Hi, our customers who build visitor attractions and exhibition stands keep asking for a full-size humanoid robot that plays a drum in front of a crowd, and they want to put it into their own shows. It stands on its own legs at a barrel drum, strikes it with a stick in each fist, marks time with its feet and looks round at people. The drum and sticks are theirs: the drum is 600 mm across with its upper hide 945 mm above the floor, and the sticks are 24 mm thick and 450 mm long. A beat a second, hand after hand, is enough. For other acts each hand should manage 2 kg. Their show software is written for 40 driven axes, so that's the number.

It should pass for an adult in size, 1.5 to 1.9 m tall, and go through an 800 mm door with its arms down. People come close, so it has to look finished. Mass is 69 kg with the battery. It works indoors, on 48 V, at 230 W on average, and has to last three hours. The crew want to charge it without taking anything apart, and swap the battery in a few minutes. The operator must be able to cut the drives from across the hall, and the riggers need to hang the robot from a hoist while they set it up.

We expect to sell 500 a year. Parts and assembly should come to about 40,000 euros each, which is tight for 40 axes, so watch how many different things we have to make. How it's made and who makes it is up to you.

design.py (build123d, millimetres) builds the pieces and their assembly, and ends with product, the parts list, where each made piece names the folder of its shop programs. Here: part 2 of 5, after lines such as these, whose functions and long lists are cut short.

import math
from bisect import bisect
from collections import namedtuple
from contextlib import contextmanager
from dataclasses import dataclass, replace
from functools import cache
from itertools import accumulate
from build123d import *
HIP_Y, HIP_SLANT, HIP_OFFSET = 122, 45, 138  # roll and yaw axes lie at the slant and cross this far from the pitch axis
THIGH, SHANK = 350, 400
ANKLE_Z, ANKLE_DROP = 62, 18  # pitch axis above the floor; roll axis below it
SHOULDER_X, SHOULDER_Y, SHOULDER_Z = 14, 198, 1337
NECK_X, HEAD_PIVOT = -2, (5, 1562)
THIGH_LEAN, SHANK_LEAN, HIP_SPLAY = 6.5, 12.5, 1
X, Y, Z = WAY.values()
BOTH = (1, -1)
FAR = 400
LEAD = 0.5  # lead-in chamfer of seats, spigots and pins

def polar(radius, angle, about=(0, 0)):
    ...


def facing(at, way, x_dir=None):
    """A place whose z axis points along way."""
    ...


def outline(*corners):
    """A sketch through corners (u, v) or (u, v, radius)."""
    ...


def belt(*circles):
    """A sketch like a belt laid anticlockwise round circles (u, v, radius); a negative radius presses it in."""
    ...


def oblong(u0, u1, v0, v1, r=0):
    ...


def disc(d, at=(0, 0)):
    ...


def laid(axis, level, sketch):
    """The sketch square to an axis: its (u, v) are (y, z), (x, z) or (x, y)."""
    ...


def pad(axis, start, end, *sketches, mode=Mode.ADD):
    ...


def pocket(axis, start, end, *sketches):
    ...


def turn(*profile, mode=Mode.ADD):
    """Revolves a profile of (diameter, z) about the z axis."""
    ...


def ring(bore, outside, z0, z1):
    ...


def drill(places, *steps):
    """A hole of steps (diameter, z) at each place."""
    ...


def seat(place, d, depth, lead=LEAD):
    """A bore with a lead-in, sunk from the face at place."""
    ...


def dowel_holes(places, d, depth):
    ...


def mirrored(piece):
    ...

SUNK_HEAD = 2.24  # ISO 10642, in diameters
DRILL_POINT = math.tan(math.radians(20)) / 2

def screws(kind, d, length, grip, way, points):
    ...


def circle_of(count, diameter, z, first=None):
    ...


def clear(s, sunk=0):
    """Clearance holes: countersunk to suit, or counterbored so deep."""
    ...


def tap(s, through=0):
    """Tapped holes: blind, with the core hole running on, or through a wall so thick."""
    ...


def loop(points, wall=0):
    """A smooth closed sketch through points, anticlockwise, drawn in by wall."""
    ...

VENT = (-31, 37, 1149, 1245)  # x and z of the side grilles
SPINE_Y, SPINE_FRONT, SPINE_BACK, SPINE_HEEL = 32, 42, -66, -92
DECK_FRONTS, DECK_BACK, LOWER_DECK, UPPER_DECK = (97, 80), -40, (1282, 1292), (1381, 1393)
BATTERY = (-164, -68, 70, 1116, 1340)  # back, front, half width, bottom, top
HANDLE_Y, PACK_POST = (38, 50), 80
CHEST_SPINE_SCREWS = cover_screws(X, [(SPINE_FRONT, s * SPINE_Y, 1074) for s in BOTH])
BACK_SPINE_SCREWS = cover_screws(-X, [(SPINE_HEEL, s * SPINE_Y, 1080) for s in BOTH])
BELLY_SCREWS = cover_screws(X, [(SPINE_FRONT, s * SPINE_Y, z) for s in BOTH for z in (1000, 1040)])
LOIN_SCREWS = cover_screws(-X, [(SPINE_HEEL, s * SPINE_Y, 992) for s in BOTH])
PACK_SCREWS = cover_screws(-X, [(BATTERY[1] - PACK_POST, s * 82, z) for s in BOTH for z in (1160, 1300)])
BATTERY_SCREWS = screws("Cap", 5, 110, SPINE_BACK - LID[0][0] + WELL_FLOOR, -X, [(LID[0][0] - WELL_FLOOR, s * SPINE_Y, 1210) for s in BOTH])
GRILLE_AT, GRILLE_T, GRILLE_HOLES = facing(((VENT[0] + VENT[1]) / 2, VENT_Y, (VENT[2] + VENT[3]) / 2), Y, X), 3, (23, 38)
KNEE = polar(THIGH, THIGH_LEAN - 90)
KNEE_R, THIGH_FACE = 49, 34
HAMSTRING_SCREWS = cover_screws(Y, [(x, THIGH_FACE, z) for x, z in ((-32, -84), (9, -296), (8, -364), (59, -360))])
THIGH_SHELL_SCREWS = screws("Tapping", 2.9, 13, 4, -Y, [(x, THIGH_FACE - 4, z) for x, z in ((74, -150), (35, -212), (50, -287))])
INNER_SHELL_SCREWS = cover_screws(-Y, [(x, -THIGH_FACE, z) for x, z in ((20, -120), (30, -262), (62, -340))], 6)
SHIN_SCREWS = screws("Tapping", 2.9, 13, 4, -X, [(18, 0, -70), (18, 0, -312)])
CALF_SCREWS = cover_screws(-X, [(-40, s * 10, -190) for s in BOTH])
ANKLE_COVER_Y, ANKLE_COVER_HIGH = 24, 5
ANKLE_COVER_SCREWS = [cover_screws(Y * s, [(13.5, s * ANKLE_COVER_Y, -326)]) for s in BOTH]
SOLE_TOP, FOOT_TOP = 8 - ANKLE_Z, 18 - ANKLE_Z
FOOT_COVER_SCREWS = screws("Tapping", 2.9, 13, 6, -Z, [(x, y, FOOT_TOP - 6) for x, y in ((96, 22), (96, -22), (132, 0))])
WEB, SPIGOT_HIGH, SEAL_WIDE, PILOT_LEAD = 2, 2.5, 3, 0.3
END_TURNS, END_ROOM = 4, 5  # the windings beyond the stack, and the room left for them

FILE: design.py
SHIELD_WEB, SHIELD_PILOT, SHIELD_DISH, BOARD_GAP, BOARD_T, CAP_TOP = 1, 3, 0.6, 3, 1.6, 1.5
TUBE_D, TUBE_WALL, TUBE_LIP, SHAFT_BORE, SUN_BORE, SUN_FLATS = 10, 0.5, 3, 11, 14, 12.8
TUBE_BORE = TUBE_D - 2 * TUBE_WALL
ROTOR_BEARING = (15, 24, 5)  # 6802
WAVE_WASHER = (20, 23.8, 0.6, 0.2)  # bore, outside, fitted height, strip; it preloads the rotor's bearings and lets the rear one float
# The output's ring has two poles, and gives the joint's angle outright. The rotor's has 28 in a track on its face, far outside the other:
# their field dies away within 3 mm, and doesn't reach the output's sensor
ROTOR_MAGNET, ROTOR_TRACK, OUTPUT_MAGNET = (13, 17.6, 3.2), (24, 30, 1), (0.3, 14, 1.4)  # the output's: lip, outside, length
# Each magnet is bonded against a shoulder. The rotor's runs 0.8 from the shield, of which the bearings' scatter takes 0.25, and 0.6 clear of the
# sockets' pins; the output's lies midway between the board and the rotor's tail
TRACK_FACE, MAGNET_GAP = -2.2, 0.7
PHASE_PIN, PHASE_PITCH = 1.5, 5
PRESS, SLIP, BOND = 0.04, 0.04, 0.06  # on the diameter
PIN_GRIP = 0.02  # holes for ISO 2338 m6 pins are reamed so much under size
PEG_DEEP = 5  # four pegs key the ring gear to the housing, three the carrier to the flange
NIP = 0.15  # for each output bearing, which may be 0.075 narrow: ring gear and carrier stop so far short, and their screws clamp its rings
CARRIER_RIM, STAGE_GAP = 1.5, 2
BOARD_EAR, BOARD_PLAY = 2.7, 0.4  # the board is screwed to the shield by three ears, and the cap stands clear of it
SWITCH_ROW, SWITCH_HIGH = 23.5, 1  # the power transistors of the large board
HEAT_PAD = (39, 8, 1.5, 1.1)  # length, width, thickness, squeezed; 6 W/m K: at rated torque the transistors run 13 K above the housing
DRIVE_LID = (83, 1.5, 77)  # diameter, thickness, screws' circle
GROMMET, PLUG_AXIS = (36, 39, 14.4, 5), 3.7  # from x, to x, half width, hole; height of the plugs' middle over the board


@dataclass(frozen=True)
class Drive:
    name: str
    od: float
    motor: tuple  # stator outside, stack, air gap, rotor bore
    bearing: tuple  # crossed rollers: bore, outside, width
    abutment: float  # the bore of what bears on their outer ring
    annulus: float  # the ring gear's pitch circle
    stages: tuple  # from the motor on: the sun's pitch circle, face width
    torque: tuple  # at the output: rated, peak
    flange: float
    seal: float
    spigot: float
    plate: float  # the link's wall that it bolts to
    pilot: float  # how deep the flange sits in the next link
    mount: tuple  # count, thread, circle, length
    output: tuple  # thread, circle, engagement, dowel
    carrier: tuple  # thread, circle, length, peg
    gear: tuple  # screws of the ring gear: kind, thread and peg, circle, length
    cap_thread: float
    board: float
    ears: float  # the circle of the board's screws
    phase_r: float
    plug_room: float
    mouths: tuple  # x of the outward and of the inward sockets' mouths, y of the outward ones, half width of their window
    rows: int = 1  # output bearings, side by side
    rim: float = CARRIER_RIM  # of carrier and ring gear, behind them

    @property
    def ratio(self):
        return round(math.prod(1 + self.annulus / sun for sun, _ in self.stages), 1)

    @property
    def stand(self):
        return self.plate + 1 + self.pilot

    @property
    def mouth(self):
        return TUBE_D + (1 if self.flange < 40 else 4)

    @property
    def dowel_seat(self):
        """The smallest dowel is a grooved pin, which grips in a plain hole."""
        return self.output[3] - PIN_GRIP * (self.output[3] > 2)

    @property
    def gear_front(self):
        return -WEB - self.rows * self.bearing[2]

    @property
    def carrier_front(self):
        """The carrier's spigot reaches into the bearing."""
        return self.gear_front + self.carrier[0] + 1 - CARRIER_RIM

    @property
    def carrier_thick(self):
        return self.carrier_front - self.gear_front + self.rim

    @property
    def gear_back(self):
        return self.gear_front - self.rim + CARRIER_RIM - STAGE_GAP - sum(wide + STAGE_GAP for _, wide in self.stages)

    @property
    def stack_front(self):
        return self.gear_back - END_ROOM

    @property
    def hub_front(self):
        """Where the magnets' bore has room for it, the front bearing lies within them."""
        return self.stack_front - 5 * (self.motor[3] > ROTOR_BEARING[1] + 6)

    @property
    def sun_ends(self):
        return self.hub_front + 1 + ROTOR_BEARING[2], self.gear_back + STAGE_GAP + self.stages[0][1]

    @property
    def stack_back(self):
        return self.stack_front - self.motor[1]

    @property
    def back(self):
        return self.stack_back - END_ROOM - 1

    @property
    def board_z(self):
        return self.back - SHIELD_WEB - BOARD_GAP

    @property
    def end(self):
        return self.board_z - BOARD_T - self.plug_room - CAP_TOP

    def mount_screws(self):
        count, d, circle, length = self.mount
        return screws("Countersunk", d, length, self.plate, Z, circle_of(count, circle, self.plate))

    def output_screws(self, kind="Cap", grip=0):
        """With two bearings they go on through the flange into the steel carrier."""
        d, circle, engaged, _ = self.output
        clamped = grip + (self.stand - self.carrier_front) * (self.rows > 1)
        length = max(n for n in (5, 6, 7, 8, 9, 10, 12, 16, 20, 32, 45) if n <= clamped + engaged and (n % 2 == 0 or n > 40 or not grip))
        return screws(kind, d, length, clamped, Z, circle_of(6, circle, self.stand + grip))

    def carrier_screws(self):
        d, circle, length, _ = self.carrier
        grip = length + 0.5 - self.carrier_thick
        return screws("Cap", d, length, grip, Z, circle_of(3, circle, self.carrier_front + grip))

    def into_carrier(self):
        return [self.carrier_screws(), self.output_screws()][:self.rows]

    def pegs(self):
        return circle_of(3, self.carrier[1], self.carrier_front, 0)

    def gear_screws(self):
        """Between the mounting screws; the link covers their heads."""
        kind, d, circle, length = self.gear
        sunk, angles = d * (kind == "Cap"), (-6, 6) if self.rows > 1 else (0,)
        return screws(kind, d, length, -self.gear_front - sunk, Z, [p for a in angles for p in circle_of(self.mount[0], circle, -sunk, a)])

    def gear_pegs(self):
        return [p[:2] for p in circle_of(4, self.gear[2], 0, 90 / self.mount[0])]

    def cap_screws(self):
        return screws("Cap", self.cap_thread, 12, 7, -Z, circle_of(4, (self.od + self.motor[0]) / 2, self.back - 7))

    def board_screws(self):
        """The first lies beside the phase pins."""
        return screws("Cap", 2, 5, BOARD_T, -Z, circle_of(3, self.ears, self.board_z - BOARD_T, 90))

    def lid_screws(self):
        _, t, circle = DRIVE_LID
        return screws("Countersunk", 2, 6, t, Z, circle_of(3, circle, t)).at(self.lid())

    def lid(self):
        return facing(Z * self.end, -Z, X)

    def dowel(self):
        return Pos(self.output[1] / 2, 0, self.stand)

    def sockets(self):
        outward, inward, y, _ = self.mouths
        return [(outward, y), (inward, 0), (outward, -y)] if y else [(outward, 0), (inward, 0)]

    def phase_pins(self):
        return [(k * PHASE_PITCH, self.phase_r) for k in (-1, 0, 1)]


MID = Drive("Mid", 86, (76, 14, 56, 44), (40, 65, 10), 57.5, 64, ((18, 3.5), (15, 8.5)), (29, 80), 50, 57, 62, 5, 1.5,
            (6, 4, 75, 12), (5, 32, 8, 4), (4, 24, 12, 6), ("Countersunk", 3, 71, 20), 2.5, 74, 78, 31, 8.8, (26, -20, 7.5, 13))
HIP = replace(MID, name="Hip", stages=((20, 3), (29, 5), (25, 12)), torque=(55, 155))
# The whole leg overhangs the yaw drive, and tilts it by up to 320 N m: it has a matched pair of bearings, good for 540 N m. Six M5 at 7 kN and
# three M4 at 5 kN keep the inner rings shut up to 630 N m, and twelve M3 at 2.6 kN the outer rings up to 475
YAW = replace(HIP, name="Yaw", rows=2, rim=3.5, output=(5, 32, 6.5, 4), carrier=(4, 24, 20, 6), gear=("Countersunk", 3, 71, 30))
LEG = replace(MID, name="Leg", od=126, motor=(115, 14, 86, 72), bearing=(60, 90, 13), abutment=82, annulus=96, stages=((18, 3), (22, 7)),
              torque=(95, 270), flange=72, seal=80, spigot=86, plate=6, mount=(8, 5, 108, 16), output=(6, 50, 9, 5), carrier=(5, 44, 16, 8),
              gear=("Countersunk", 5, 106, 20), cap_thread=3)
ARM = Drive("Arm", 60, (50, 14, 34, 26), (25, 41, 8), 37, 39, ((18, 3), (16, 2), (17, 5)), (14, 40), 34, 39, 42, 4, 2,
            (6, 3, 51, 10), (3, 29, 6, 2), (3, 18, 12, 4), ("Cap", 2, 46.5, 12), 2.5, 51, 53, 21, 7.3, (19, -11, 0, 8))
BOARD_HOLE, BUSH_RIM = 11, (12.2, 0.6)
HIP_GROOVE = (-43, 2, 0.5)  # round the roll drive's housing: level, width, depth
STAY_AT, STAY_THREAD = facing((ARM.od / 2, 0, -44), X), 3  # where a twist drive is screwed to the cheek beside it, which it stiffens


def drive_housing(d):
    bore, step = d.motor[0], d.gear_front + d.rows * NIP
    with BuildPart() as housing:
        turn((d.seal + 1, SPIGOT_HIGH), (d.spigot - 1, SPIGOT_HIGH), (d.spigot - SLIP, SPIGOT_HIGH - LEAD), (d.spigot - SLIP, 0), (d.od - 1, 0),
             (d.od, -LEAD), (d.od, d.back + LEAD), (d.od - 1, d.back), (bore + 1, d.back), (bore, d.back + LEAD), (bore, step),
             (d.bearing[1] + 1, step), (d.bearing[1], step + LEAD), (d.bearing[1], -WEB), (d.abutment, -WEB), (d.abutment, LEAD - WEB),
             (d.flange + 2, LEAD - WEB), (d.flange + 2, SPIGOT_HIGH - SEAL_WIDE), (d.seal, SPIGOT_HIGH - SEAL_WIDE), (d.seal, SPIGOT_HIGH - LEAD))
        tap(d.mount_screws())
        tap(d.cap_screws())
        clear(d.gear_screws(), d.gear[1])
        pocket("z", step, 0, *[disc(d.gear[1], p) for p in d.gear_pegs()])
        if d is ARM:
            drill([STAY_AT], (STAY_THREAD, 0), (STAY_THREAD, -6))
        if d is HIP:
            z, wide, deep = HIP_GROOVE
            pocket("z", z - wide, z, disc(d.od + 1) - disc(d.od - 2 * deep))
    return housing.part


def output_flange(d):
    """The encoder tube is pressed in from behind, against a lip."""
    hub, dowel, peg, bolts = d.bearing[0] - SLIP / 2, d.dowel_seat, d.carrier[3], d.carrier_screws()
    pilot, lip, end = d.flange - SLIP, d.stand - TUBE_LIP, d.carrier_front + d.rows * NIP
    with BuildPart() as flange:
        turn((d.mouth, d.stand), (pilot - 2 * PILOT_LEAD, d.stand), (pilot, d.stand - PILOT_LEAD), (pilot, LEAD - WEB), (d.flange - 2.4, -WEB),
             (hub, -WEB), (hub, end + LEAD), (hub - 1, end), (TUBE_D + 1, end), (TUBE_D, end + LEAD), (TUBE_D, lip), (TUBE_BORE, lip),
             (TUBE_BORE, d.stand - (d.mouth - TUBE_BORE) / 2))
        if d.rows > 1:
            clear(d.output_screws())
        else:
            tap(d.output_screws(), through=(d.stand + WEB) * (d is ARM))
        clear(bolts, d.stand - bolts.seats[0].position.Z)
        drill([d.dowel()], (dowel, 0), (dowel, -6), (0, -6 - DRILL_POINT * dowel))
        drill([Pos(p) for p in d.pegs()], (peg, 0), (peg, PEG_DEEP), (0, PEG_DEEP + DRILL_POINT * peg))
    return flange.part


def rotor_shaft(d):
    """The sun slips onto the nose's end, and finds the flats, before it is pressed home against the front bearing."""
    journal, collar = ROTOR_BEARING[0] + 0.01, ROTOR_BEARING[0] + 2.8  # k6
    hub, magnet, (root, nose) = d.motor[3] - BOND, ROTOR_MAGNET[0] - BOND, d.sun_ends
    shoulder, step = d.back + SHIELD_DISH + WAVE_WASHER[2] + ROTOR_BEARING[2], d.back + TRACK_FACE + ROTOR_MAGNET[2]
    tail = d.board_z + OUTPUT_MAGNET[2] + 2 * MAGNET_GAP
    with BuildPart() as shaft:
        turn((SHAFT_BORE, nose), (SUN_FLATS - 0.6, nose), (SUN_BORE - SLIP, nose - 0.6), (SUN_BORE - SLIP, nose - 1.4), (SUN_BORE + PRESS, nose - 1.6),
             (SUN_BORE + PRESS, root), (journal, root - LEAD), (journal, d.hub_front + 1), (collar, d.hub_front + 1), (collar, d.hub_front),
             (hub - 1, d.hub_front), (hub, d.hub_front - LEAD), (hub, shoulder + 0.4), (collar, shoulder + 0.4), (collar, shoulder), (journal, shoulder),
             (journal, step + 0.3), (journal - 0.6, step), (magnet, step), (magnet, tail + 0.3), (magnet - 0.6, tail), (SHAFT_BORE, tail))
        pocket("z", root, nose, *[oblong(s * (SUN_FLATS - SLIP) / 2, s * SUN_BORE, -SUN_BORE, SUN_BORE) for s in BOTH])
        if d is LEG:
            pocket("z", d.stack_back, d.hub_front, *[disc(18, p[:2]) for p in circle_of(6, 46, 0)])
    return shaft.part


def turned_shield(d):
    """About the housing's rear face; it is dished behind, round the rotor's magnet."""
    _, outside, boss = ROTOR_BEARING
    rim, pilot, dish = d.board_z - d.back, d.motor[0] - SLIP, SHIELD_DISH - SHIELD_WEB
    with BuildPart() as shield:
        turn((outside + 1, boss), (outside + 4, boss), (outside + 4, SHIELD_PILOT), (pilot - 2 * PILOT_LEAD, SHIELD_PILOT),
             (pilot, SHIELD_PILOT - PILOT_LEAD), (pilot, 0), (d.od, 0), (d.od, rim), (d.board - 1.6, rim), (d.board - 1.6, -SHIELD_WEB),
             (ROTOR_TRACK[1] + 4, -SHIELD_WEB), (ROTOR_TRACK[1] + 2, dish), (outside - 2, dish), (outside - 2, SHIELD_DISH), (outside, SHIELD_DISH),
             (outside, boss - LEAD))
    return shield.part


def bearing_shield(d):
    """Its pilot is a lip that reaches into the housing outside the windings."""
    body, face = turned_shield(d), Pos(0, 0, -d.back)
    with BuildPart() as shield:
        add(body)
        pocket("z", 1, SHIELD_PILOT, disc(d.motor[0] - 2.6) - disc(ROTOR_BEARING[1] + 4))
        clear(d.cap_screws().at(face))
        tap(d.board_screws().at(face), through=d.back - d.board_z + (d.ears < d.motor[0]))
        pocket("z", -SHIELD_WEB, 1, *[disc(3.4, p) for p in d.phase_pins()])
    return shield.part


def turned_cap(d):
    """About the housing's rear face. The largest is bored only as deep as its heat sink."""
    face, end, dome = d.board_z - d.back, d.end - d.back, min(d.od, d.board + 12)
    rim, rebate, ledge = [(d.od, face - 3), (dome, face - 3)] if dome < d.od else [], d.board + 2 * BOARD_PLAY, face - BOARD_T - BOARD_PLAY
    floor = face - BOARD_T - SWITCH_HIGH - HEAT_PAD[3] if d is LEG else end + CAP_TOP
    with BuildPart() as cap:
        turn((rebate, face), (d.od - 1, face), (d.od, face - LEAD), *rim, (dome, end + 1.5), (dome - 3, end), (0, end), (0, floor),
             (d.board - 1.6, floor), (d.board - 1.6, ledge), (rebate, ledge))
    return cap.part


def drive_cap(d):
    """With its screw holes, room for the board's ears, and windows that leave the sockets free. The larger ones take a lid and a grommet."""
    body, face, end = turned_cap(d), d.board_z - d.back, d.end - d.back
    outward, inward, _, half = d.mouths
    notch = lambda angle, r0, r1, r: belt((*polar(r0, angle), r), (*polar(r1, angle), r))
    with BuildPart() as cap:
        add(body)
        clear(d.cap_screws().at(Pos(0, 0, -d.back)))
        if d is LEG:  # what is left over the transistors takes their heat to the housing
            room = (disc(d.board - 1.6) & oblong(-FAR, FAR, -FAR, SWITCH_ROW - HEAT_PAD[1] / 2)).face()
            pocket("z", end + CAP_TOP, face, room.fillet_2d(6, room.vertices()))
        else:
            pocket("z", end, face - 3, *[notch(45 + 90 * k, (d.od + d.motor[0]) / 4, d.od, 2.7) for k in range(4)])
        reach = (d.od if d is ARM else d.ears) / 2
        pocket("z", face - BOARD_T - d.board_screws().d - BOARD_PLAY, face, *[notch(90 + 120 * k, d.board / 2 - 3, reach, BOARD_EAR + 0.3) for k in range(3)])
        pocket("z", end, face, oblong(outward - 4, d.od, -half, half, 3), oblong(inward - 4, 7, -8, 8, 3))
        if d is ARM:  # the screws' holes open into the board's rebate
            pocket("z", face - BOARD_T - BOARD_PLAY, face, *[notch(45 + 90 * k, d.board / 2 - 3, (d.od + d.motor[0]) / 4, 1.6) for k in range(4)])
        else:
            x0, x1, wide, _ = GROMMET
            pocket("z", end, face, oblong(x0 - 0.1, x1 + 0.1, -wide - 1, wide + 1, 1.55))
            tap(d.lid_screws().at(Pos(0, 0, -d.back)))
    return cap.part


def make_drive_lid():
    """It closes the cap of a drive that no cover hides."""
    d, t, _ = DRIVE_LID
    with BuildPart() as lid:
        pad("z", 0, t, disc(d))
        clear(MID.lid_screws().at(MID.lid().inverse()))
    return lid.part


def make_drive_grommet():
    """About its lower edge. It stands in the cap's grooves, squeezed by the lid, and shuts off the spare socket.
    A cut from its hole to that edge lets it go over the lead"""
    x0, x1, half, hole = GROMMET
    with BuildPart() as grommet:
        pad("z", (x0 - x1) / 2, (x1 - x0) / 2, oblong(-half, half, 0, MID.board_z - MID.end + 0.3, 0.5) - disc(hole, (MID.mouths[2], BOARD_T + PLUG_AXIS)))
    return grommet.part


def make_heat_pad():
    long, wide, t, _ = HEAT_PAD
    with BuildPart() as sheet:
        pad("z", 0, t, oblong(-long / 2, long / 2, -wide / 2, wide / 2, 1))
    return sheet.part


def encoder_tube(d):
    with BuildPart() as tube:
        ring(TUBE_BORE, TUBE_D + PRESS / 2, d.board_z + MAGNET_GAP + OUTPUT_MAGNET[0], d.stand - TUBE_LIP)
    return tube.part


def board_holes(d):
    return [(s.position.X, -s.position.Y) for s in d.board_screws().seats]


def board_outline(d):
    ears = [belt((0, 0, BOARD_EAR), (*p, BOARD_EAR)) for p in board_holes(d)]
    edge = ((disc(d.board) + ears) & oblong(-FAR, GROMMET[0] - 0.1, -FAR, FAR)).face() + ears
    return edge.fillet_2d(1, [v for v in edge.vertices() if abs(Vector(v).length - d.board / 2) < 0.01 and abs(v.Y) > 10])


def driver_board(d):
    """Bare, with the side that carries the sockets up; it lies turned over in the drive."""
    edge = board_outline(d)
    with BuildPart() as board:
        pad("z", 0, BOARD_T, edge)
        pocket("z", 0, BOARD_T, disc(BOARD_HOLE), *[disc(2.2, p) for p in board_holes(d)])
        pocket("z", 0, BOARD_T, *[disc(PHASE_PIN + 0.2, (x, -y)) for x, y in d.phase_pins()])
        if d is not ARM:
            pocket("z", 0, BOARD_T, *[disc(3, (x - 4.6, y)) for x, y in d.sockets()])  # pegs of Molex 43045
    return board.part


def stator(d):
    """About the stack's rear face; its three phase pins are soldered into the driver board."""
    od, (_, stack, gap, _) = d.motor[0] - BOND, d.motor
    with BuildPart() as wound:
        ring(gap, od, 0, stack)
        ring(gap + 1, od - 4, -END_TURNS, stack + END_TURNS)
        pad("z", d.board_z - d.stack_back - BOARD_T - 0.5, 1 - END_TURNS, *[disc(PHASE_PIN, p) for p in d.phase_pins()])
        if d.phase_r < gap / 2:
            pad("z", -END_TURNS, 1.5 - END_TURNS, *[oblong(x - 1.5, x + 1.5, y - 1.5, gap / 2 + 2) for x, y in d.phase_pins()])
    return wound.part


def plain_ring(bore, outside, width):
    with BuildPart() as part:
        ring(bore, outside, 0, width)
    return part.part


def magnet_rotor(d):
    return plain_ring(d.motor[3], d.motor[2] - 1.2, d.motor[1])


def make_rotor_encoder_magnet():
    """A steel hub with the magnet's track on its face, about that face."""
    (bore, hub, long), (_, outside, thick), recess = ROTOR_MAGNET, ROTOR_TRACK, OUTPUT_MAGNET[1] + 2
    with BuildPart() as magnet:
        turn((recess, 0), (outside, 0), (outside, thick), (hub, thick), (hub, long), (bore, long), (bore, thick), (recess, thick))
    return magnet.part


def make_output_encoder_magnet():
    """The lip of its sleeve stops on the tube's end."""
    lip, outside, long = OUTPUT_MAGNET
    with BuildPart() as magnet:
        turn((TUBE_BORE, 0), (outside, 0), (outside, long), (TUBE_D + BOND, long), (TUBE_D + BOND, lip), (TUBE_BORE, lip))
    return magnet.part


def make_wave_washer():
    """Its four crests stand 0.2 into the ring that they press on."""
    bore, outside, high, strip = WAVE_WASHER
    wave = [(0.8, 0), (7.2, high), (8.4, high), (10.8, 0), (12.5, 0)]
    wave = [*((-x, z) for x, z in wave[::-1]), *wave]
    with BuildPart() as washer:
        ring(bore, outside, 0, high + strip)
        pad("y", -outside, outside, outline(*wave, *((x, z + strip) for x, z in wave[::-1])), mode=Mode.INTERSECT)
    return washer.part


def make_cable_bush():
    """It lines the driver board's hole, where the lead turns toward its socket."""
    bore, (rim, high) = TUBE_BORE, BUSH_RIM
    with BuildPart() as bush:
        turn((bore, 0), (BOARD_HOLE + PRESS, 0), (BOARD_HOLE + PRESS, BOARD_T), (rim, BOARD_T), (rim, BOARD_T + high), (bore, BOARD_T + high, 1.4))
    return bush.part


def ring_gear(d):
    """With the lip that clamps the output bearing, and the rear wall that lets the sun pass and holds the rotor's front bearing."""
    od, outside, lip = d.motor[0] - SLIP, ROTOR_BEARING[1], d.gear_front - d.rim
    mouth, floor = d.hub_front + 1, d.hub_front + 1 + ROTOR_BEARING[2]
    with BuildPart() as gear:
        turn((d.abutment, d.gear_front), (od - 1, d.gear_front), (od, d.gear_front - LEAD), (od, d.stack_front), (od - 3, d.stack_front),
             (od - 3, d.gear_back), (outside + 4, d.gear_back), (outside + 4, mouth), (outside + 1, mouth), (outside, mouth + LEAD), (outside, floor),
             (outside - 2, floor), (outside - 2, d.gear_back + 1.5), (d.annulus, d.gear_back + 1.5), (d.annulus, lip), (d.abutment, lip))
        pad("z", d.gear_front, d.gear_front + PEG_DEEP, *[disc(d.gear[1] - SLIP / 2, p) for p in d.gear_pegs()])
        tap(d.gear_screws())
    return gear.part


def planet_carrier(d):
    """The train behind the first sun: each stage has three planets on a carrier of its own, which bears the next stage's sun. The last carrier
    is the output. The others turn faster, and are drawn as one with it, with all gears at their pitch circles"""
    z = d.gear_back + STAGE_GAP
    with BuildPart() as carrier:
        for k, (sun, wide) in enumerate(d.stages):
            planet, spots = (d.annulus - sun) / 2, [p[:2] for p in circle_of(3, (sun + d.annulus) / 2, 0)]
            pad("z", z, z + wide, *[disc(planet - 0.4, p) for p in spots])
            pad("z", z, z + wide + 0.5, *[disc(planet / 2, p) for p in spots])
            ring(SHAFT_BORE, d.abutment - 2, z + wide + 0.5, z + wide + STAGE_GAP - 0.3)
            if k:
                ring(SHAFT_BORE, sun + 0.8, z - 0.3, z + wide)
            z += wide + STAGE_GAP
        ring(SHAFT_BORE, d.bearing[0] + 6, d.gear_front - d.rim, d.gear_front)
        ring(SHAFT_BORE, d.bearing[0] - SLIP / 2, d.gear_front, d.carrier_front)
        pad("z", d.carrier_front, d.carrier_front + PEG_DEEP - 0.6, *[disc(d.carrier[3] - SLIP / 2, p[:2]) for p in d.pegs()])
        for bolts in d.into_carrier():
            tap(bolts, through=d.carrier_thick)
    return carrier.part


def sun_gear(d):
    """Of the first stage, with its hub."""
    (pitch, wide), (root, nose) = d.stages[0], d.sun_ends
    with BuildPart() as sun:
        pad("z", nose - wide, nose, disc(pitch))
        pad("z", root, nose, disc(SUN_BORE + 4))
        pocket("z", root, nose, disc(SUN_BORE) & oblong(-SUN_FLATS / 2, SUN_FLATS / 2, -SUN_BORE, SUN_BORE))
    return sun.part


def bearing_ring(size, inner, share=0.32):
    bore, outside, width = size
    split = bore + (outside - bore) * share
    return plain_ring(bore, split, width) if inner else plain_ring(split + 0.4, outside, width)


def drive_seat(d, place):
    """In the link that carries a drive: the bore for its spigot and the holes for its screws."""
    drill([place], (d.spigot, 0), (d.spigot, d.plate))
    clear(d.mount_screws().at(place))


class Coupling(namedtuple("Coupling", "drive place kind grip thick bore", defaults=[13])):
    """Where a link is bolted to a drive's output; thick is the link's wall above the flange."""

    def screws(self):
        return self.drive.output_screws(self.kind, self.grip).at(self.place)

    def cut(self):
        d = self.drive
        seat(self.place * Pos(0, 0, d.stand - d.pilot) * Rot(180, 0, 0), d.flange, d.pilot, PILOT_LEAD)
        drill([self.place * Pos(0, 0, d.stand)], (self.bore, 0), (self.bore, self.thick))
        drill([self.place * d.dowel()], (d.output[3], 0), (d.output[3], self.thick))
        clear(self.screws(), self.thick - self.grip)


def make_leg_drive_housing():
    return drive_housing(LEG)


def make_hip_drive_housing():
    return drive_housing(HIP)


def make_yaw_drive_housing():
    return drive_housing(YAW)


def make_mid_drive_housing():
    return drive_housing(MID)


def make_arm_drive_housing():
    return drive_housing(ARM)


def make_size_126_bearing_shield():
    return bearing_shield(LEG)


def make_size_126_drive_cap():
    return drive_cap(LEG)


def make_size_86_bearing_shield():
    return bearing_shield(MID)


def make_size_86_drive_cap():
    return drive_cap(MID)


def make_size_60_bearing_shield():
    return bearing_shield(ARM)


def make_size_60_drive_cap():
    return drive_cap(ARM)


def make_size_126_output_flange():
    return output_flange(LEG)


def make_size_86_output_flange():
    return output_flange(MID)


def make_yaw_output_flange():
    return output_flange(YAW)


def make_size_60_output_flange():
    return output_flange(ARM)


def make_leg_rotor_shaft():
    return rotor_shaft(LEG)


def make_hip_rotor_shaft():
    return rotor_shaft(HIP)


def make_mid_rotor_shaft():
    return rotor_shaft(MID)


def make_arm_rotor_shaft():
    return rotor_shaft(ARM)


def make_leg_encoder_tube():
    return encoder_tube(LEG)


def make_hip_encoder_tube():
    return encoder_tube(HIP)


def make_yaw_encoder_tube():
    return encoder_tube(YAW)


def make_mid_encoder_tube():
    return encoder_tube(MID)


def make_arm_encoder_tube():
    return encoder_tube(ARM)


def make_driver_board_74():
    return driver_board(LEG)


def make_fused_driver_board():
    return driver_board(MID)


def make_driver_board_51():
    return driver_board(ARM)


# ---------------------------------------------------------------- pelvis and hips
CLIP = (6.4, 8, 1, 8.5)  # cable clips: bore, width, band, from the cable (along y) to the screw (at +x)
SMALL_CLIP = 5  # the bore of those for leads without a sleeve
CLIP_SCREW = screws("Button", 3, 8, 2 * CLIP[2], Z, [(CLIP[3], 0, 2 * CLIP[2])])
# Drawn about the crossing of the roll axes (z) and the yaw axes (x, toward the hip pitch axis)
ROLL_MOUNT, YAW_MOUNT, PELVIS_TOP, CUP_D, CUP_R = 60.5, 22, 89, 102, 50
BEAM, PELVIS_STEP = (-76, -60), (77, 2)  # level and width of the ledge round the pelvis's rings
ROLL_DRIVE = facing((0, 0, ROLL_MOUNT), -Z, -Y)
YAW_DRIVE = facing((YAW_MOUNT, 0, 0), X, Z)
ROLL_OUTPUT = Coupling(HIP, facing((0, 0, ROLL_MOUNT), -Z, X), "Cap", 4.5, 17)
SMALL_BEARING = (12, 28, 8)  # 6001
PIVOT_SEAT = SMALL_BEARING[0] - PIN_GRIP
BEARING_CAP = (38, 2.5)
BEARING_CAP_SCREWS = screws("Cap", 2.5, 8, BEARING_CAP[1], Z, circle_of(6, 33, BEARING_CAP[1]))
# Screws blank the tapped holes in which the gauges stand when the hip's encoders are zeroed
PELVIS_BLANKS = [screws("Button", 3, 6, 0, Vector(polar(1, a)), [(*polar(CUP_D / 2, a), 66)]) for a in (80, 114, 124)]
CUP_BLANKS = [screws("Button", 3, 6, 0, Vector(0, *polar(1, a)), [(17, *polar(CUP_R, a))]) for a in (-24, 2, 12)]
WAIST_BLOCK = (28, 144)  # half width, top
# Two dowels at each end of the keel, across the screws' diagonal, line the beam's bearings up with the roll drives
KEEL_TOP, KEEL_SCREW_AT, KEEL_DOWEL_AT, KEEL_DOWEL = ROLL_MOUNT - HIP.plate, Vector(12, 5.5), Vector(18, -7), (6, 16)
KEEL_SCREWS = screws("Cap", 8, 25, 12, Z, [KEEL_SCREW_AT * s + Z * (KEEL_TOP + 12) for s in BOTH])
BEAM_SCREWS = screws("Cap", 8, 20, 7.5, -Z, [KEEL_SCREW_AT * s + Z * (BEAM[1] - 7.5) for s in BOTH])
PELVIS_DOWELS, BEAM_DOWELS = ([facing(KEEL_DOWEL_AT * s + Z * z, out) for s in BOTH] for z, out in ((KEEL_TOP, Z), (BEAM[1], -Z)))
WAIST_SCREWS = screws("Cap", 6, 25, 14, -Z, [(x * 20, y * 20, PELVIS_TOP - 14) for x in BOTH for y in BOTH])
SPINE_SCREWS = screws("Cap", 6, 20, 8, Y, [(x, SPINE_Y + 4, z) for x, z in ((-12, 108), (12, 108), (0, 130))])
SPINE_DOWEL, SPINE_DOWELS = (10, 20), [facing((s * 16, SPINE_Y + 4, 126), Y) for s in BOTH]  # they take the torso's pitching moment in shear
RESISTOR, RESISTOR_AT = (65.5, 47.5, 26), Pos(0, 0, WAIST_BLOCK[1])  # the brake resistor sheds its heat into the waist
RESISTOR_SCREWS = screws("Cap", 4, 10, 3.5, Z, [(x * 17.5, y * 18.5, 3.5) for x in BOTH for y in BOTH])


def keel_dowel_holes(places, keel=False):
    """Tight in the keel, and a push fit in what it joins."""
    d, long = KEEL_DOWEL
    dowel_holes([p * Rot(0 if keel else 180, 0, 0) for p in places], d - PIN_GRIP * keel, long / 2 + 1)

def make_pelvis():
    with BuildPart() as pelvis:
        for top, r in ((PELVIS_STEP[0], CUP_D / 2), (PELVIS_TOP, CUP_D / 2 - PELVIS_STEP[1])):
            pad("z", KEEL_TOP, top, belt((0, HIP_Y, r), (-50, 68, -20), (-50, -68, -20), (0, -HIP_Y, r), (50, -68, -20), (50, 68, -20)))
        for s in BOTH:
            seat(Pos(0, s * HIP_Y, PELVIS_TOP), HIP.od + 0.2, PELVIS_TOP - ROLL_MOUNT)
            drive_seat(HIP, Pos(0, s * HIP_Y, 0) * ROLL_DRIVE)
            pocket("z", ROLL_MOUNT, PELVIS_TOP, oblong(-23, 23, s * 32, s * 70, 9))
            for blank in PELVIS_BLANKS:
                tap(blank.at(Pos(0, HIP_Y, 0)).sided(s), through=9)
        clear(KEEL_SCREWS, PELVIS_TOP)
        keel_dowel_holes(PELVIS_DOWELS)
        clear(WAIST_SCREWS, PELVIS_TOP)
    return pelvis.part


def make_keel():
    with BuildPart() as keel:
        pad("y", -13, 13, oblong(-24, 24, BEAM[1], KEEL_TOP))
        pocket("y", -13, 13, oblong(-15, 15, -38, 33, 9))
        tap(KEEL_SCREWS)
        tap(BEAM_SCREWS)
        keel_dowel_holes(PELVIS_DOWELS + BEAM_DOWELS, keel=True)
    return keel.part


def bearing_seat(place, through):
    """For a 6001 that goes in against a lip."""
    seat(place, SMALL_BEARING[1], SMALL_BEARING[2])
    drill([place], (24, 0), (24, -through))


def make_hip_beam():
    with BuildPart() as beam:
        pad("z", *BEAM, belt((0, HIP_Y, 21), (0, 0, 24), (0, -HIP_Y, 21), (0, 0, 24)))
        for s in BOTH:
            end = facing((0, s * HIP_Y, BEAM[0]), -Z, X)
            bearing_seat(end, BEAM[1] - BEAM[0])
            tap(BEARING_CAP_SCREWS.at(end))
            pocket("z", *BEAM, oblong(-13, 13, s * 22, s * 96, 9))
        clear(BEAM_SCREWS, 10)
        keel_dowel_holes(BEAM_DOWELS)
    return beam.part


def make_waist_block():
    half, top = WAIST_BLOCK
    with BuildPart() as block:
        pad("y", -half, half, outline((-half, PELVIS_TOP), (half, PELVIS_TOP), (half, top, 4), (-half, top, 4)))
        tap(WAIST_SCREWS)
        tap(RESISTOR_SCREWS.at(RESISTOR_AT))
        for turned in (Rot(0, 0, 0), Rot(0, 0, 180)):
            tap(SPINE_SCREWS.at(turned))
            dowel_holes([turned * p * Pos(0, 0, -SPINE_T) for p in SPINE_DOWELS], SPINE_DOWEL[0] - PIN_GRIP, SPINE_DOWEL[1] - SPINE_T + 0.5)
    return block.part


def make_bearing_cap():
    """It holds the outer ring, and keeps the pin in."""
    d, t = BEARING_CAP
    with BuildPart() as cap:
        turn((24, 0), (d, 0), (d, t), (10, t), (10, 1.3), (24, 1.3))
        clear(BEARING_CAP_SCREWS)
    return cap.part


TRUNNION_FACE, TRUNNION_DEEP = -59, 13


def make_hip_yaw_cup():
    front, top = YAW_MOUNT + HIP.plate, ROLL_MOUNT - HIP.stand + HIP.pilot
    with BuildPart() as cup:
        pad("x", -4, front, belt((27, top, 0), (-27, top, 0), (0, 0, CUP_R), (-27, TRUNNION_FACE, 0), (27, TRUNNION_FACE, 0), (0, 0, CUP_R)))
        pad("z", TRUNNION_FACE, top, outline((0, 27), (-28, 27, 22), (-28, -27, 22), (0, -27)))
        pocket("x", -30, YAW_MOUNT, disc(HIP.od + 0.2))
        drive_seat(HIP, YAW_DRIVE)
        ROLL_OUTPUT.cut()
        clear(ROLL_OUTPUT.screws(), 120)  # the driver's way in through the far side
        pocket("x", -30, 0, oblong(-4.2, 4.2, 36, 51, 3.2))  # cable way
        seat(facing((0, 0, TRUNNION_FACE), -Z), PIVOT_SEAT, TRUNNION_DEEP)
        for blank in CUP_BLANKS:
            for s in BOTH:
                tap(blank.sided(s), through=8)
    return cup.part


# About the hip pitch axis, still slanted
YOKE_PAD = (YAW_MOUNT + HIP.stand - HIP.pilot - HIP_OFFSET, -96)
PITCH_MOUNT, KNEE_MOUNT, YOKE_BACK = -33, 11, -46
YOKE_CLIP = facing((-76, YOKE_BACK, 27), -Y, -X)
PITCH_DRIVE = facing((0, PITCH_MOUNT, 0), Y, -X)
YAW_OUTPUT = Coupling(YAW, facing((YAW_MOUNT - HIP_OFFSET, 0, 0), X, Y), "Countersunk", 12.5, 12.5)


def make_hip_yoke():
    face, back = PITCH_MOUNT + LEG.plate, YOKE_BACK
    with BuildPart() as yoke:
        pad("y", back, face, belt((0, 0, 69), (YOKE_PAD[1] + 1, 62, -20), (YOKE_PAD[0], 42, 0), (YOKE_PAD[0], -42, 0), (YOKE_PAD[1] + 1, -62, -20)))
        pad("x", *YOKE_PAD, outline((back, -42), (42, -42, 41), (42, 42, 41), (back, 42)))
        seat(facing((0, back, 0), -Y), LEG.od + 0.2, PITCH_MOUNT - back)
        drive_seat(LEG, PITCH_DRIVE)
        YAW_OUTPUT.cut()
        pocket("y", back, face, oblong(-91, -74, -16, 16, 8))  # cable way
        tap(CLIP_SCREW.at(YOKE_CLIP))
        tap(CLIP_SCREW.at(Pos(0, 0, -2 * YOKE_CLIP.position.Z) * YOKE_CLIP))  # for the other side
    return yoke.part


# ---------------------------------------------------------------- thigh and knee
KNEE_DRIVE = facing((0, KNEE_MOUNT, 0), -Y, -Z)
CRANK_BUSH = (18, 20, 8)  # ISO 3547; the crank's hollow journal runs in it, so that the link pulls between two bearings
PITCH_OUTPUT = Coupling(LEG, facing((0, PITCH_MOUNT, 0), Y, Z), "Countersunk", 7.5, 7.5, CRANK_BUSH[1])
CRANK_OUTPUT = Coupling(LEG, facing((0, KNEE_MOUNT, 0), -Y, -X), "Countersunk", 7, 7, SHAFT_BORE)
# Crank, link and the shank's lever are a parallelogram, 1 to 1, with its best leverage where the knee is bent and needs it.
# At both ends of the range the crank stops 17.5 degrees short of dead centre: peak torque then gives 20 kN, 133 MPa on the bushes
CRANK_R, CRANK_ANGLE, LINK_PIN, LINK_Y = 45, 55, 15, (-15.5, -5.5)
LINK_HALF, LINK_NECK = 13, polar(CRANK_R, -107.5)  # where the hip's axis comes nearest to the link, from its eye
THIGH_SPLIT, KNEE_HALF = KNEE_MOUNT - LEG.plate, 25
LEVER_JOURNAL = (LINK_PIN - 0.03, KNEE_HALF + LINK_Y[1] + 0.5)  # f7, length
THIGH_DOWEL, THIGH_DOWELS = (8, 20), ((84.5, -88), (-39, -96))  # they line up the halves' bores, and take the link's pull across the split
THIGH_FRAME = ((-64, 64, 63), (-64, -50, 40), (-16, -185, 100), (0, -250, 100), (1, -372, 8), (48, -380, 20), (70, -364, 10), (84, -300, 60),
               (94, -150, 200), (91, -55, 100), (60, 64, 60))
LINK_ROOM = ((-56, 59, 55), (-56, -16, 30), (-34, -84, 60), (4, -194, 10), (2, -208, 4), (-60, -208), (-60, -420), (130, -420), (130, -122),
             (77, -122, 4), (75, -45, 100), (54, 59, 54))
THIGH_WINDOWS = (((14, -172, 9), (62, -196, 9), (62, -100, 9), (36, -100, 9), (30, -138, 9), (2, -138, 6)),
                 ((66, -226, 6), (44, -232, 6), (44, -272, 6), (70, -272, 6)))
THIGH_SCREWS = screws("Cap", 4, 16, 6, Y, [(x, KNEE_MOUNT, z) for x, z in ((-53, -52), (-26, -132), (-5, -198), (83, -64), (85, -112))])
THIGH_CLIPS = {"thigh": facing((-4, THIGH_FACE, -120), Y, X), "knee": facing((33, KNEE_HALF + 1, -255), -Y, -X)}
KNEE_BUSH, KNEE_FLANGE = (20, 23, 11.5), (30, 1.5, 0.6)  # ISO 3547; flange: diameter, thickness, how deep it is sunk
KNEE_PIN_HEAD, KNEE_AT = (26, 2), Pos(KNEE[0], 0, KNEE[1])
KNEE_PIN_SCREW = screws("Countersunk", 6, 16, 4, Z, [(0, 0, THIGH_FACE + 2)])


def thigh_frame_openings(side):
    pocket("y", side * (KNEE_HALF + 1), side * THIGH_FACE, *[outline(*w) for w in THIGH_WINDOWS])
    pin = KNEE_AT * facing((0, side * THIGH_FACE, 0), Y * side)
    drill([pin], (KNEE_PIN_HEAD[0] + 0.4, 0), (KNEE_PIN_HEAD[0] + 0.4, -KNEE_PIN_HEAD[1]))
    seat(pin * Pos(0, 0, -KNEE_PIN_HEAD[1]), KNEE_BUSH[0], 8)
    dowel_holes([facing((x, THIGH_SPLIT, z), Y * -side) for x, z in THIGH_DOWELS], THIGH_DOWEL[0] - PIN_GRIP * (side < 0), THIGH_DOWEL[1] / 2 + 1)


@cache
def make_left_inner_thigh_frame():
    hub = PITCH_MOUNT + LEG.stand - LEG.pilot
    with BuildPart() as frame:
        pad("y", -THIGH_FACE, THIGH_SPLIT, outline(*THIGH_FRAME))
        pocket("y", -THIGH_FACE, hub, outline((-100, -80), (80, -80, 9), (80, -330), (130, -330), (130, 100), (-100, 100)))
        pocket("y", hub + LEG.pilot + PITCH_OUTPUT.thick, THIGH_SPLIT, outline(*LINK_ROOM))
        pocket("y", -KNEE_HALF - 1, 0, outline((-26, -92, 6), (8, -194, 9), (6, -212, 6), (-60, -212), *LINK_ROOM[6:8], (130, -126),
                                               (73, -126, 6), (73, -92, 6)))
        PITCH_OUTPUT.cut()
        thigh_frame_openings(-1)
        tap(THIGH_SCREWS)
        tap(INNER_SHELL_SCREWS, through=THIGH_FACE - KNEE_HALF - 1)
        drill(THIGH_SHELL_SCREWS.seats, (8, 2 * THIGH_FACE), (8, THIGH_FACE))
    return frame.part


@cache
def make_left_outer_thigh_frame():
    with BuildPart() as frame:
        pad("y", THIGH_SPLIT, THIGH_FACE, outline(*THIGH_FRAME))
        pocket("y", KNEE_MOUNT, THIGH_FACE, oblong(-100, 130, -74, 100))
        pocket("y", THIGH_SPLIT, KNEE_HALF + 1, outline((-24, -82, 6), (-22, -118, 20), *LINK_ROOM[3:-2], (76, -82, 6)))
        drive_seat(LEG, KNEE_DRIVE)
        thigh_frame_openings(1)
        clear(THIGH_SCREWS, THIGH_FACE)
        clear(THIGH_SHELL_SCREWS, 4)
        for place in THIGH_CLIPS.values():
            tap(CLIP_SCREW.at(place), through=THIGH_FACE - KNEE_HALF - 1)
        tap(HAMSTRING_SCREWS._replace(seats=HAMSTRING_SCREWS.seats[:1]))
        tap(HAMSTRING_SCREWS._replace(seats=HAMSTRING_SCREWS.seats[1:]), through=THIGH_FACE - KNEE_HALF - 1)
    return frame.part


def make_knee_crank():
    face, end = KNEE_MOUNT - LEG.stand + LEG.pilot, PITCH_MOUNT + LEG.stand + 0.5
    with BuildPart() as crank:
        pad("y", face - LEG.pilot - CRANK_OUTPUT.thick, face, belt((0, 0, 39), (CRANK_R, 0, LINK_HALF)))
        pad("y", LINK_Y[1] + 0.2, 0, disc(21, (CRANK_R, 0)))
        for tip, d, x in ((LINK_Y[0] - 0.5, LINK_PIN, CRANK_R), (end, CRANK_BUSH[0], 0)):
            pad("y", tip, 0, disc(d - SLIP, (x, 0)))
            chamfer(crank.edges().sort_by(Axis.Y)[0], LEAD)
        CRANK_OUTPUT.cut()
        pocket("y", end, 0, disc(CRANK_OUTPUT.bore))
    return crank.part


def make_knee_link():
    """Straight on the line of its pins, it buckles at 35 kN. Two necks pass the crank's journal and the knee pin, and bear 380 MPa at most."""
    half, r, (x, z) = (LINK_Y[1] - LINK_Y[0]) / 2, LINK_HALF, LINK_NECK
    back = x + KNEE_BUSH[0] / 2 + 0.5
    with BuildPart() as link:
        pad("y", -half, half, belt((0, 0, r), (back - 30, z, -30), (0, -100, r), (0, 100 - THIGH, r), (back - 30, -z - THIGH, -30), (0, -THIGH, r)))
        for s in BOTH:  # for the knee bush's end
            pocket("y", s * (half - 1.4), s * half, disc(KNEE_BUSH[1] + 1, (x, -z - THIGH)))
        for eye in (0, -THIGH):
            seat(facing((0, half, eye), Y), LINK_PIN + 2, 2 * half)
    return link.part


def make_knee_pin():
    head, t = KNEE_PIN_HEAD
    d, end = KNEE_BUSH[0] - SLIP / 2, THIGH_FACE - t
    with BuildPart() as pin:
        turn((0, -THIGH_FACE), (head, -THIGH_FACE), (head, -end), (d, -end), (d, end - 1), (d - 1, end), (0, end))
        tap(KNEE_PIN_SCREW)
    return pin.part


def make_knee_lever_pin():
    """The end that goes in first is the journal of the link's bush; the rest is pressed into the shank."""
    (journal, step), grip, long = LEVER_JOURNAL, LINK_PIN + PRESS / 2, 2 * KNEE_HALF
    with BuildPart() as pin:
        add(make_pin(grip, long))
        turn((journal, 0), (grip + 1, 0), (grip + 1, step), (journal, step), mode=Mode.SUBTRACT)
    return pin.part


def make_knee_pin_cap():
    head, t = KNEE_PIN_HEAD
    with BuildPart() as cap:
        turn((0, THIGH_FACE - t), (head, THIGH_FACE - t), (head, THIGH_FACE + 1), (head - 2, THIGH_FACE + 2), (0, THIGH_FACE + 2))
        clear(KNEE_PIN_SCREW)
    return cap.part


# ---------------------------------------------------------------- shank, about the knee
ANKLE_MOUNT = 34
ANKLE_DRIVES = {"upper": facing((-3, -ANKLE_MOUNT, -146), -Y, Z), "lower": facing((-11, ANKLE_MOUNT, -240), Y, (0.5, 0, math.sqrt(0.75)))}
SHANK_CLIP = facing((22, 10.5, -48), X, -Y)
KNEE_LEVER = polar(CRANK_R, CRANK_ANGLE + SHANK_LEAN)
FORK = (14, ANKLE_COVER_Y, 19)  # inner face, outer face, radius
ANKLE_CRANK, HEEL_HALF, BALL = 65, 20, (19, 10, 22, 6)  # ball: diameter, neck, width, bore
ROD_EYE, ROD_T, RACE_D, RACE_T = 28, 8, 23, 6  # the long rod buckles at 3.9 kN, twice what its drive can push
ROD_LENGTH = {"upper": 252, "lower": 160}
ANKLE_OUTPUT = Coupling(MID, Location(), "Countersunk", 5, 5)
CRANK_STOP = screws("Button", 4, 8, 4, Z, [(38, 0, MID.plate + 4)])  # with its collar; the crank is zeroed against it before its rod is hung
CRANK_FACES = (MID.stand - MID.pilot, MID.stand - MID.pilot + 8)  # at the eye


@cache
def make_left_shank_frame():
    (ux, _, uz), (lx, _, lz) = (d.position for d in ANKLE_DRIVES.values())
    r, face = MID.od / 2 + 4, ANKLE_MOUNT + MID.plate
    with BuildPart() as shank:
        pad("y", -KNEE_HALF, KNEE_HALF, belt((*KNEE_LEVER, 12.5), (0, 0, 22), (-42, -48, -20), (-34, -94, 14), (ux, uz, r), (42, -84, -20), (42, 4, -20)))
        pad("y", -FORK[1], FORK[1], belt((lx, lz, r), (-59, -352, -40), (0, -SHANK, FORK[2]), (2, -335, 20), (42, -296, -20)))
        pad("y", -KNEE_HALF, KNEE_HALF, belt((ux, uz, r), (-49, -182, -9), (-49, -197.5, -9), (lx, lz, r), (47, -198, -24)))
        pad("y", -face, 0, disc(2 * r, (ux, uz)))
        pad("y", 0, face, disc(2 * r, (lx, lz)))
        for drive in ANKLE_DRIVES.values():
            drill([drive], (MID.od + 0.2, 0), (MID.od + 0.2, -80))
            drive_seat(MID, drive)
        pocket("x", -60, 60, *[oblong(s * (LINK_Y[0] - 0.5), s * (LINK_Y[1] + 0.5), -31, 80, 5.2) for s in BOTH])  # for the link and the cable
        pocket("x", -60, 60, oblong(-FORK[0], FORK[0], -450, 30 - SHANK, 6.5))
        pocket("y", -KNEE_HALF, KNEE_HALF, belt((-4, -48, 10), (-12, -80, 14)), belt((-10, -306, 15), (-1, -346, 10)))
        seat(facing((KNEE_LEVER[0], KNEE_HALF, KNEE_LEVER[1]), Y), LINK_PIN, 2 * KNEE_HALF)
        for s in BOTH:
            pocket("y", s * (KNEE_HALF - KNEE_FLANGE[2]), s * KNEE_HALF, disc(KNEE_FLANGE[0] + 1))
            seat(facing((0, s * (KNEE_HALF - KNEE_FLANGE[2]), 0), Y * s), KNEE_BUSH[1], KNEE_HALF)
            ankle = facing((0, s * FORK[1], -SHANK), Y * s, X)
            bearing_seat(ankle, FORK[1] - FORK[0])
            tap(BEARING_CAP_SCREWS.at(ankle))
        clear(SHIN_SCREWS, 80)
        for bolts in (CALF_SCREWS, CLIP_SCREW.at(SHANK_CLIP), *ANKLE_COVER_SCREWS):
            tap(bolts)
        for drive in ANKLE_DRIVES.values():
            tap(CRANK_STOP.at(drive), through=MID.plate)
    return shank.part


def make_ankle_crank():
    with BuildPart() as crank:
        pad("z", CRANK_FACES[0], MID.stand + ANKLE_OUTPUT.thick, belt((0, 0, 27), (42, -23, -13), (ANKLE_CRANK, 0, 9), (42, 23, -13)))
        pad("z", *CRANK_FACES, disc(13, (ANKLE_CRANK, 0)))
        ANKLE_OUTPUT.cut()
        pocket("z", *CRANK_FACES, disc(BALL[3], (ANKLE_CRANK, 0)))  # M6
    return crank.part


def ankle_rod(length):
    with BuildPart() as rod:
        pad("y", -ROD_T / 2, ROD_T / 2, belt((0, 0, ROD_EYE / 2), (-16, -19, -10), (-16, 19 - length, -10), (0, -length, ROD_EYE / 2),
                                             (16, 19 - length, -10), (16, -19, -10)))
        for s in BOTH:
            pocket("y", s * RACE_T / 2, s * ROD_T / 2, belt((0, -24, 3.2), (0, 24 - length, 3.2)), *[disc(ROD_EYE + 8, (0, z)) for z in (0, -length)])
        for z in (0, -length):
            seat(facing((0, RACE_T / 2, z), Y), RACE_D, RACE_T)
    return rod.part


def make_upper_ankle_rod():
    return ankle_rod(ROD_LENGTH["upper"])


def make_lower_ankle_rod():
    return ankle_rod(ROD_LENGTH["lower"])


# ---------------------------------------------------------------- ankle and foot, about the ankle pitch axis
BLOCK_X, BLOCK_T = 31, 10
BLOCK_SCREWS = screws("Countersunk", 5, 16, FOOT_TOP - SOLE_TOP, -Z, [(BLOCK_X + BLOCK_T / 2, s * 13, SOLE_TOP) for s in BOTH])
HEEL_SCREWS = screws("Countersunk", 6, 20, FOOT_TOP - SOLE_TOP, -Z, [(-ANKLE_CRANK, s * 11, SOLE_TOP) for s in BOTH])
HEEL_BALL_SCREWS = [screws("Cap", 6, 35, BALL[2], Y * s, [(-ANKLE_CRANK, s * (HEEL_HALF + BALL[2]), 0)]) for s in BOTH]
FOOT_SCREWS = (BLOCK_SCREWS, BLOCK_SCREWS.at(Rot(0, 0, 180)), HEEL_SCREWS)
SOLE = ((-92, 0), (-85, -35), (-55, -46), (10, -46), (80, -47), (135, -44), (166, -30), (178, 0),
        (166, 30), (135, 44), (80, 47), (10, 46), (-55, 46), (-85, 35))


def make_ankle_cross():
    half, end = FORK[0] - 1, BLOCK_X - 1
    with BuildPart() as cross:
        pad("y", -half, half, belt((0, 0, 12), (-19, -1, -7), (-end, -8, 0), (-end, -28, 0), (end, -28, 0), (end, -8, 0), (19, -1, -7)))
        seat(facing((0, half, 0), Y), PIVOT_SEAT, 2 * half)
        seat(facing((end, 0, -ANKLE_DROP), X), PIVOT_SEAT, 2 * end)
    return cross.part


def make_foot_bearing_block():
    with BuildPart() as block:
        pad("x", BLOCK_X, BLOCK_X + BLOCK_T, belt((0, -ANKLE_DROP, 17), (-20, FOOT_TOP, 0), (20, FOOT_TOP, 0)))
        bearing_seat(facing((BLOCK_X, 0, -ANKLE_DROP), -X), BLOCK_T)
        tap(BLOCK_SCREWS)
    return block.part


def make_heel_post():
    with BuildPart() as post:
        pad("y", -HEEL_HALF, HEEL_HALF, outline((-ANKLE_CRANK - 12, FOOT_TOP), (12 - ANKLE_CRANK, FOOT_TOP), (8 - ANKLE_CRANK, 9, 8), (-8 - ANKLE_CRANK, 9, 8)))
        tap(HEEL_BALL_SCREWS[0], through=2 * HEEL_HALF)
        tap(HEEL_SCREWS)
    return post.part


def make_foot_plate():
    with BuildPart() as plate:
        pad("z", SOLE_TOP, FOOT_TOP, outline((-83, -39, 20), (130, -40, 40), (166, -20, 16), (166, 20, 16), (130, 40, 40), (-83, 39, 20)))
        pocket("z", SOLE_TOP + 3, FOOT_TOP, *[oblong(a, b, s * 5, s * 32, 7) for a, b in ((-24, 24), (48, 88)) for s in BOTH])
        for bolts in FOOT_SCREWS:
            clear(bolts)
        clear(FOOT_COVER_SCREWS, 4)
    return plate.part


def make_sole():
    with BuildPart() as sole:
        loft([laid("z", -ANKLE_Z, loop(SOLE, 2)), laid("z", SOLE_TOP, loop(SOLE))])
        groove = lambda x: outline((x - 2.5, -ANKLE_Z), (x + 2.5, -ANKLE_Z), (x + 1.5, 1.5 - ANKLE_Z), (x - 1.5, 1.5 - ANKLE_Z))
        pocket("y", -50, 50, *map(groove, range(-64, 150, 14)))  # tread
        for bolts in (*FOOT_SCREWS, FOOT_COVER_SCREWS):  # these come out through the sole
            d = round(SUNK_HEAD * bolts.d + 1.5)
            drill([Pos(s.position.X, s.position.Y, 0) for s in bolts.seats], (d, SOLE_TOP), (d + 0.6, -ANKLE_Z))
    return sole.part


def make_right_inner_thigh_frame():
    return mirrored(make_left_inner_thigh_frame())


def make_right_outer_thigh_frame():
    return mirrored(make_left_outer_thigh_frame())


def make_right_shank_frame():
    return mirrored(make_left_shank_frame())


# ---------------------------------------------------------------- torso frame and what it carries
LEG_DROP = THIGH * math.cos(math.radians(THIGH_LEAN)) + SHANK * math.cos(math.radians(SHANK_LEAN)) + ANKLE_DROP
HIP_REACH = HIP_OFFSET * math.sin(math.radians(HIP_SLANT))
SPLAY = HIP_SPLAY / math.sin(math.radians(HIP_SLANT))
PELVIS = Pos(-HIP_REACH, 0, ANKLE_Z - ANKLE_DROP + (LEG_DROP + HIP_REACH) * math.cos(math.radians(SPLAY))) * Rot(0, HIP_SLANT, 0)
SPINE_T, SHOULDER_MOUNT, SHEET = 8, 136, 2
SHOULDER_DRIVE = facing((SHOULDER_X, SHOULDER_MOUNT, SHOULDER_Z), Y, X)
SHOULDER_LIGHT = (60, 6, 2, 35)  # radius, width, thickness, degrees each way
DECK_WEBS = (60, 13)  # behind the inner windows of the lower and the upper deck; the lower's carry the shoulders, the head and the lifting eyes
DECK_SCREWS = screws("Cap", 4, 20, 10, Z, [(x, s * SPINE_Y, LOWER_DECK[1]) for x in (-30, 0, 30) for s in BOTH])
SHOULDER_PLATE_SCREWS = screws("Countersunk", 4, 12, MID.plate, Z, [(x * 14, y * 50, MID.plate) for x in BOTH for y in BOTH])
TRAY_SCREWS = screws("Countersunk", 3, 8, SHEET, -X, [(BATTERY[1], s * SPINE_Y, z) for s in BOTH for z in (1135, 1305)])
PACK_POSTS = screws("Standoff", 3, 6, SHEET, -X, [(BATTERY[1], s.position.Y, s.position.Z) for s in PACK_SCREWS.seats])
TRAY_HALF, TRAY_LIP = 90, 80
SPINE_POST, SHELF = SPINE_BACK + 21, (BATTERY[4] + SHEET, BATTERY[4] + SHEET + 12)  # the shelf takes twice the robot's weight at 125 MPa
SHELF_SCREWS = screws("Cap", 5, 20, SHELF[1] - SHELF[0], Z, [(x, s * SPINE_Y, SHELF[1]) for x in (SPINE_BACK + 5, SPINE_POST - 6) for s in BOTH])
HANDLE_FOOT, HANDLE_LEAN, HANDLE_LONG = (-134, SHELF[1]), 33, 56
HANDLE_SCREWS = screws("Countersunk", 3, 20, SHELF[1] - BATTERY[4], -Z,
                       [(HANDLE_FOOT[0] + x, s * sum(HANDLE_Y) / 2, BATTERY[4]) for x in (-6, 2) for s in BOTH])
POWER_BOARD, POWER_SPACER = (110, 150), 6
BATTERY_PADS, BATTERY_PAD_HOLE = ((-7, 20), (7, 20)), 4.4  # the battery's lead is soldered in
POWER_BOARD_AT = facing((SPINE_FRONT + POWER_SPACER, 0, 1170), X, Y)
POWER_BOARD_SCREWS = screws("Cap", 3, 16, POWER_SPACER + BOARD_T, Z, [(x * SPINE_Y, y * 48, BOARD_T) for x in BOTH for y in BOTH])
COMPUTER, FAN = (100, 136, 56), (60, 15, 50)  # fan: side, depth, hole pitch
COMPUTER_AT = facing(((VENT[0] + VENT[1]) / 2, SPINE_Y + SPINE_T / 2, (VENT[2] + VENT[3]) / 2), Y, X)
COMPUTER_X = -14  # its middle, from the fan's
COMPUTER_SCREWS = screws("Cap", 4, 10, 3, Z, [(COMPUTER_X + x * 28, y * 73, 3) for x in BOTH for y in BOTH])
FAN_SCREWS = screws("Cap", 4, 20, FAN[1], Z, [(x * FAN[2] / 2, y * FAN[2] / 2, COMPUTER[2] + FAN[1]) for x in BOTH for y in BOTH])
GRILLE_POSTS = screws("Standoff", 3, 6, 0, Z, [(x * GRILLE_HOLES[0], y * GRILLE_HOLES[1], COMPUTER[2]) for x in BOTH for y in BOTH])
# Each shoulder's lead runs on along the pitch axis to a clip on a post, which spreads its twist
LEAD_POST, LEAD_POSTS = 40, screws("Standoff", 3, 6, 0, Z, [(SHOULDER_X - CLIP[3], s * 25, LOWER_DECK[1]) for s in BOTH])
SENSOR_BOX, SENSOR_AT = (40, 30, 18), facing((-10, SPINE_Y + SPINE_T / 2, 1085), Y, X)
SENSOR_SCREWS = screws("Cap", 3, 8, 2, Z, [(s * 25, 0, 2) for s in BOTH])
CAMERA_AT, SPEAKER_AT = Pos(89, 0, LOWER_DECK[1]), Pos(74, 0, UPPER_DECK[0])
CAMERA_SCREWS = screws("Cap", 3, 16, 10, -Z, [(0, s * 22.5, -10) for s in BOTH])
SPEAKER_SCREWS = screws("Cap", 3, 16, 12, Z, [(0, s * 20, 12) for s in BOTH])
SERVO = (46, 26, 30, 3, 10)  # case diameter and length, output diameter and height, bore
YAW_SERVO_AT, PITCH_SERVO_AT = Pos(NECK_X, 0, UPPER_DECK[1]), facing((HEAD_PIVOT[0], -3, HEAD_PIVOT[1]), Y, X)
LIDAR_AT, LIDAR_SHELF, CARRIER_T, CARRIER_X, CARRIER_Z = Pos(NECK_X, 0, 1529), 5, 3, 82, (1546, 1594)
NECK_FOOT = 6
YAW_SERVO_SCREWS, PITCH_SERVO_SCREWS = (screws("Cap", 3, n, t, -Z, circle_of(4, 36, -t)) for n, t in ((16, 12), (10, 5)))
NECK_SCREWS, CARRIER_SCREWS = (screws("Button", 3, n, t, Z, circle_of(4, 22, SERVO[1] + SERVO[3] + t)) for n, t in ((10, NECK_FOOT), (8, CARRIER_T)))
LIDAR_SCREWS = screws("Button", 3, 10, LIDAR_SHELF, Z, [(x * 24, y * 18, LIDAR_SHELF) for x in BOTH for y in BOTH])
DISPLAY_SCREWS = screws("Cap", 3, 6, CARRIER_T, -X, [(CARRIER_X - CARRIER_T, y * 15, 1570 + z * 16) for y in BOTH for z in BOTH])


def left_only(bolts):
    """The screws of the left spine plate, about that plate's middle."""
    return bolts._replace(seats=[s for s in bolts.seats if s.position.Y > 0]).at(Pos(0, -SPINE_Y, 0))


def make_spine_plate():
    top = LOWER_DECK[0]
    with BuildPart() as plate:
        pad("y", -SPINE_T / 2, SPINE_T / 2,
            outline((-16, 946, 8), (20, 950, 20), (SPINE_FRONT, 984, 10), (SPINE_FRONT, top), (SPINE_POST, top, 4.2), (SPINE_POST, SHELF[0]),
                    (SPINE_BACK, SHELF[0]), (SPINE_BACK, 1098, 8), (SPINE_HEEL, 1098, 8), (SPINE_HEEL, 984, 2), (-54, 984, 8)))
        pocket("y", -SPINE_T / 2, SPINE_T / 2, oblong(-48, 26, 1134, 1260, 10), oblong(-78, 28, 1014, 1072, 10))
        clear(left_only(SPINE_SCREWS.at(PELVIS)))
        drill([Pos(0, -SPINE_Y, 0) * PELVIS * p for p in SPINE_DOWELS], (SPINE_DOWEL[0], 0), (SPINE_DOWEL[0], -SPINE_T))
        for bolts in (DECK_SCREWS, SHELF_SCREWS, TRAY_SCREWS, BATTERY_SCREWS, BACK_SPINE_SCREWS, BELLY_SCREWS, LOIN_SCREWS, CHEST_SPINE_SCREWS,
                      POWER_BOARD_SCREWS.at(POWER_BOARD_AT)):
            tap(left_only(bolts))
        for bolts in (COMPUTER_SCREWS.at(COMPUTER_AT), SENSOR_SCREWS.at(SENSOR_AT)):
            tap(left_only(bolts), through=SPINE_T)
    return plate.part
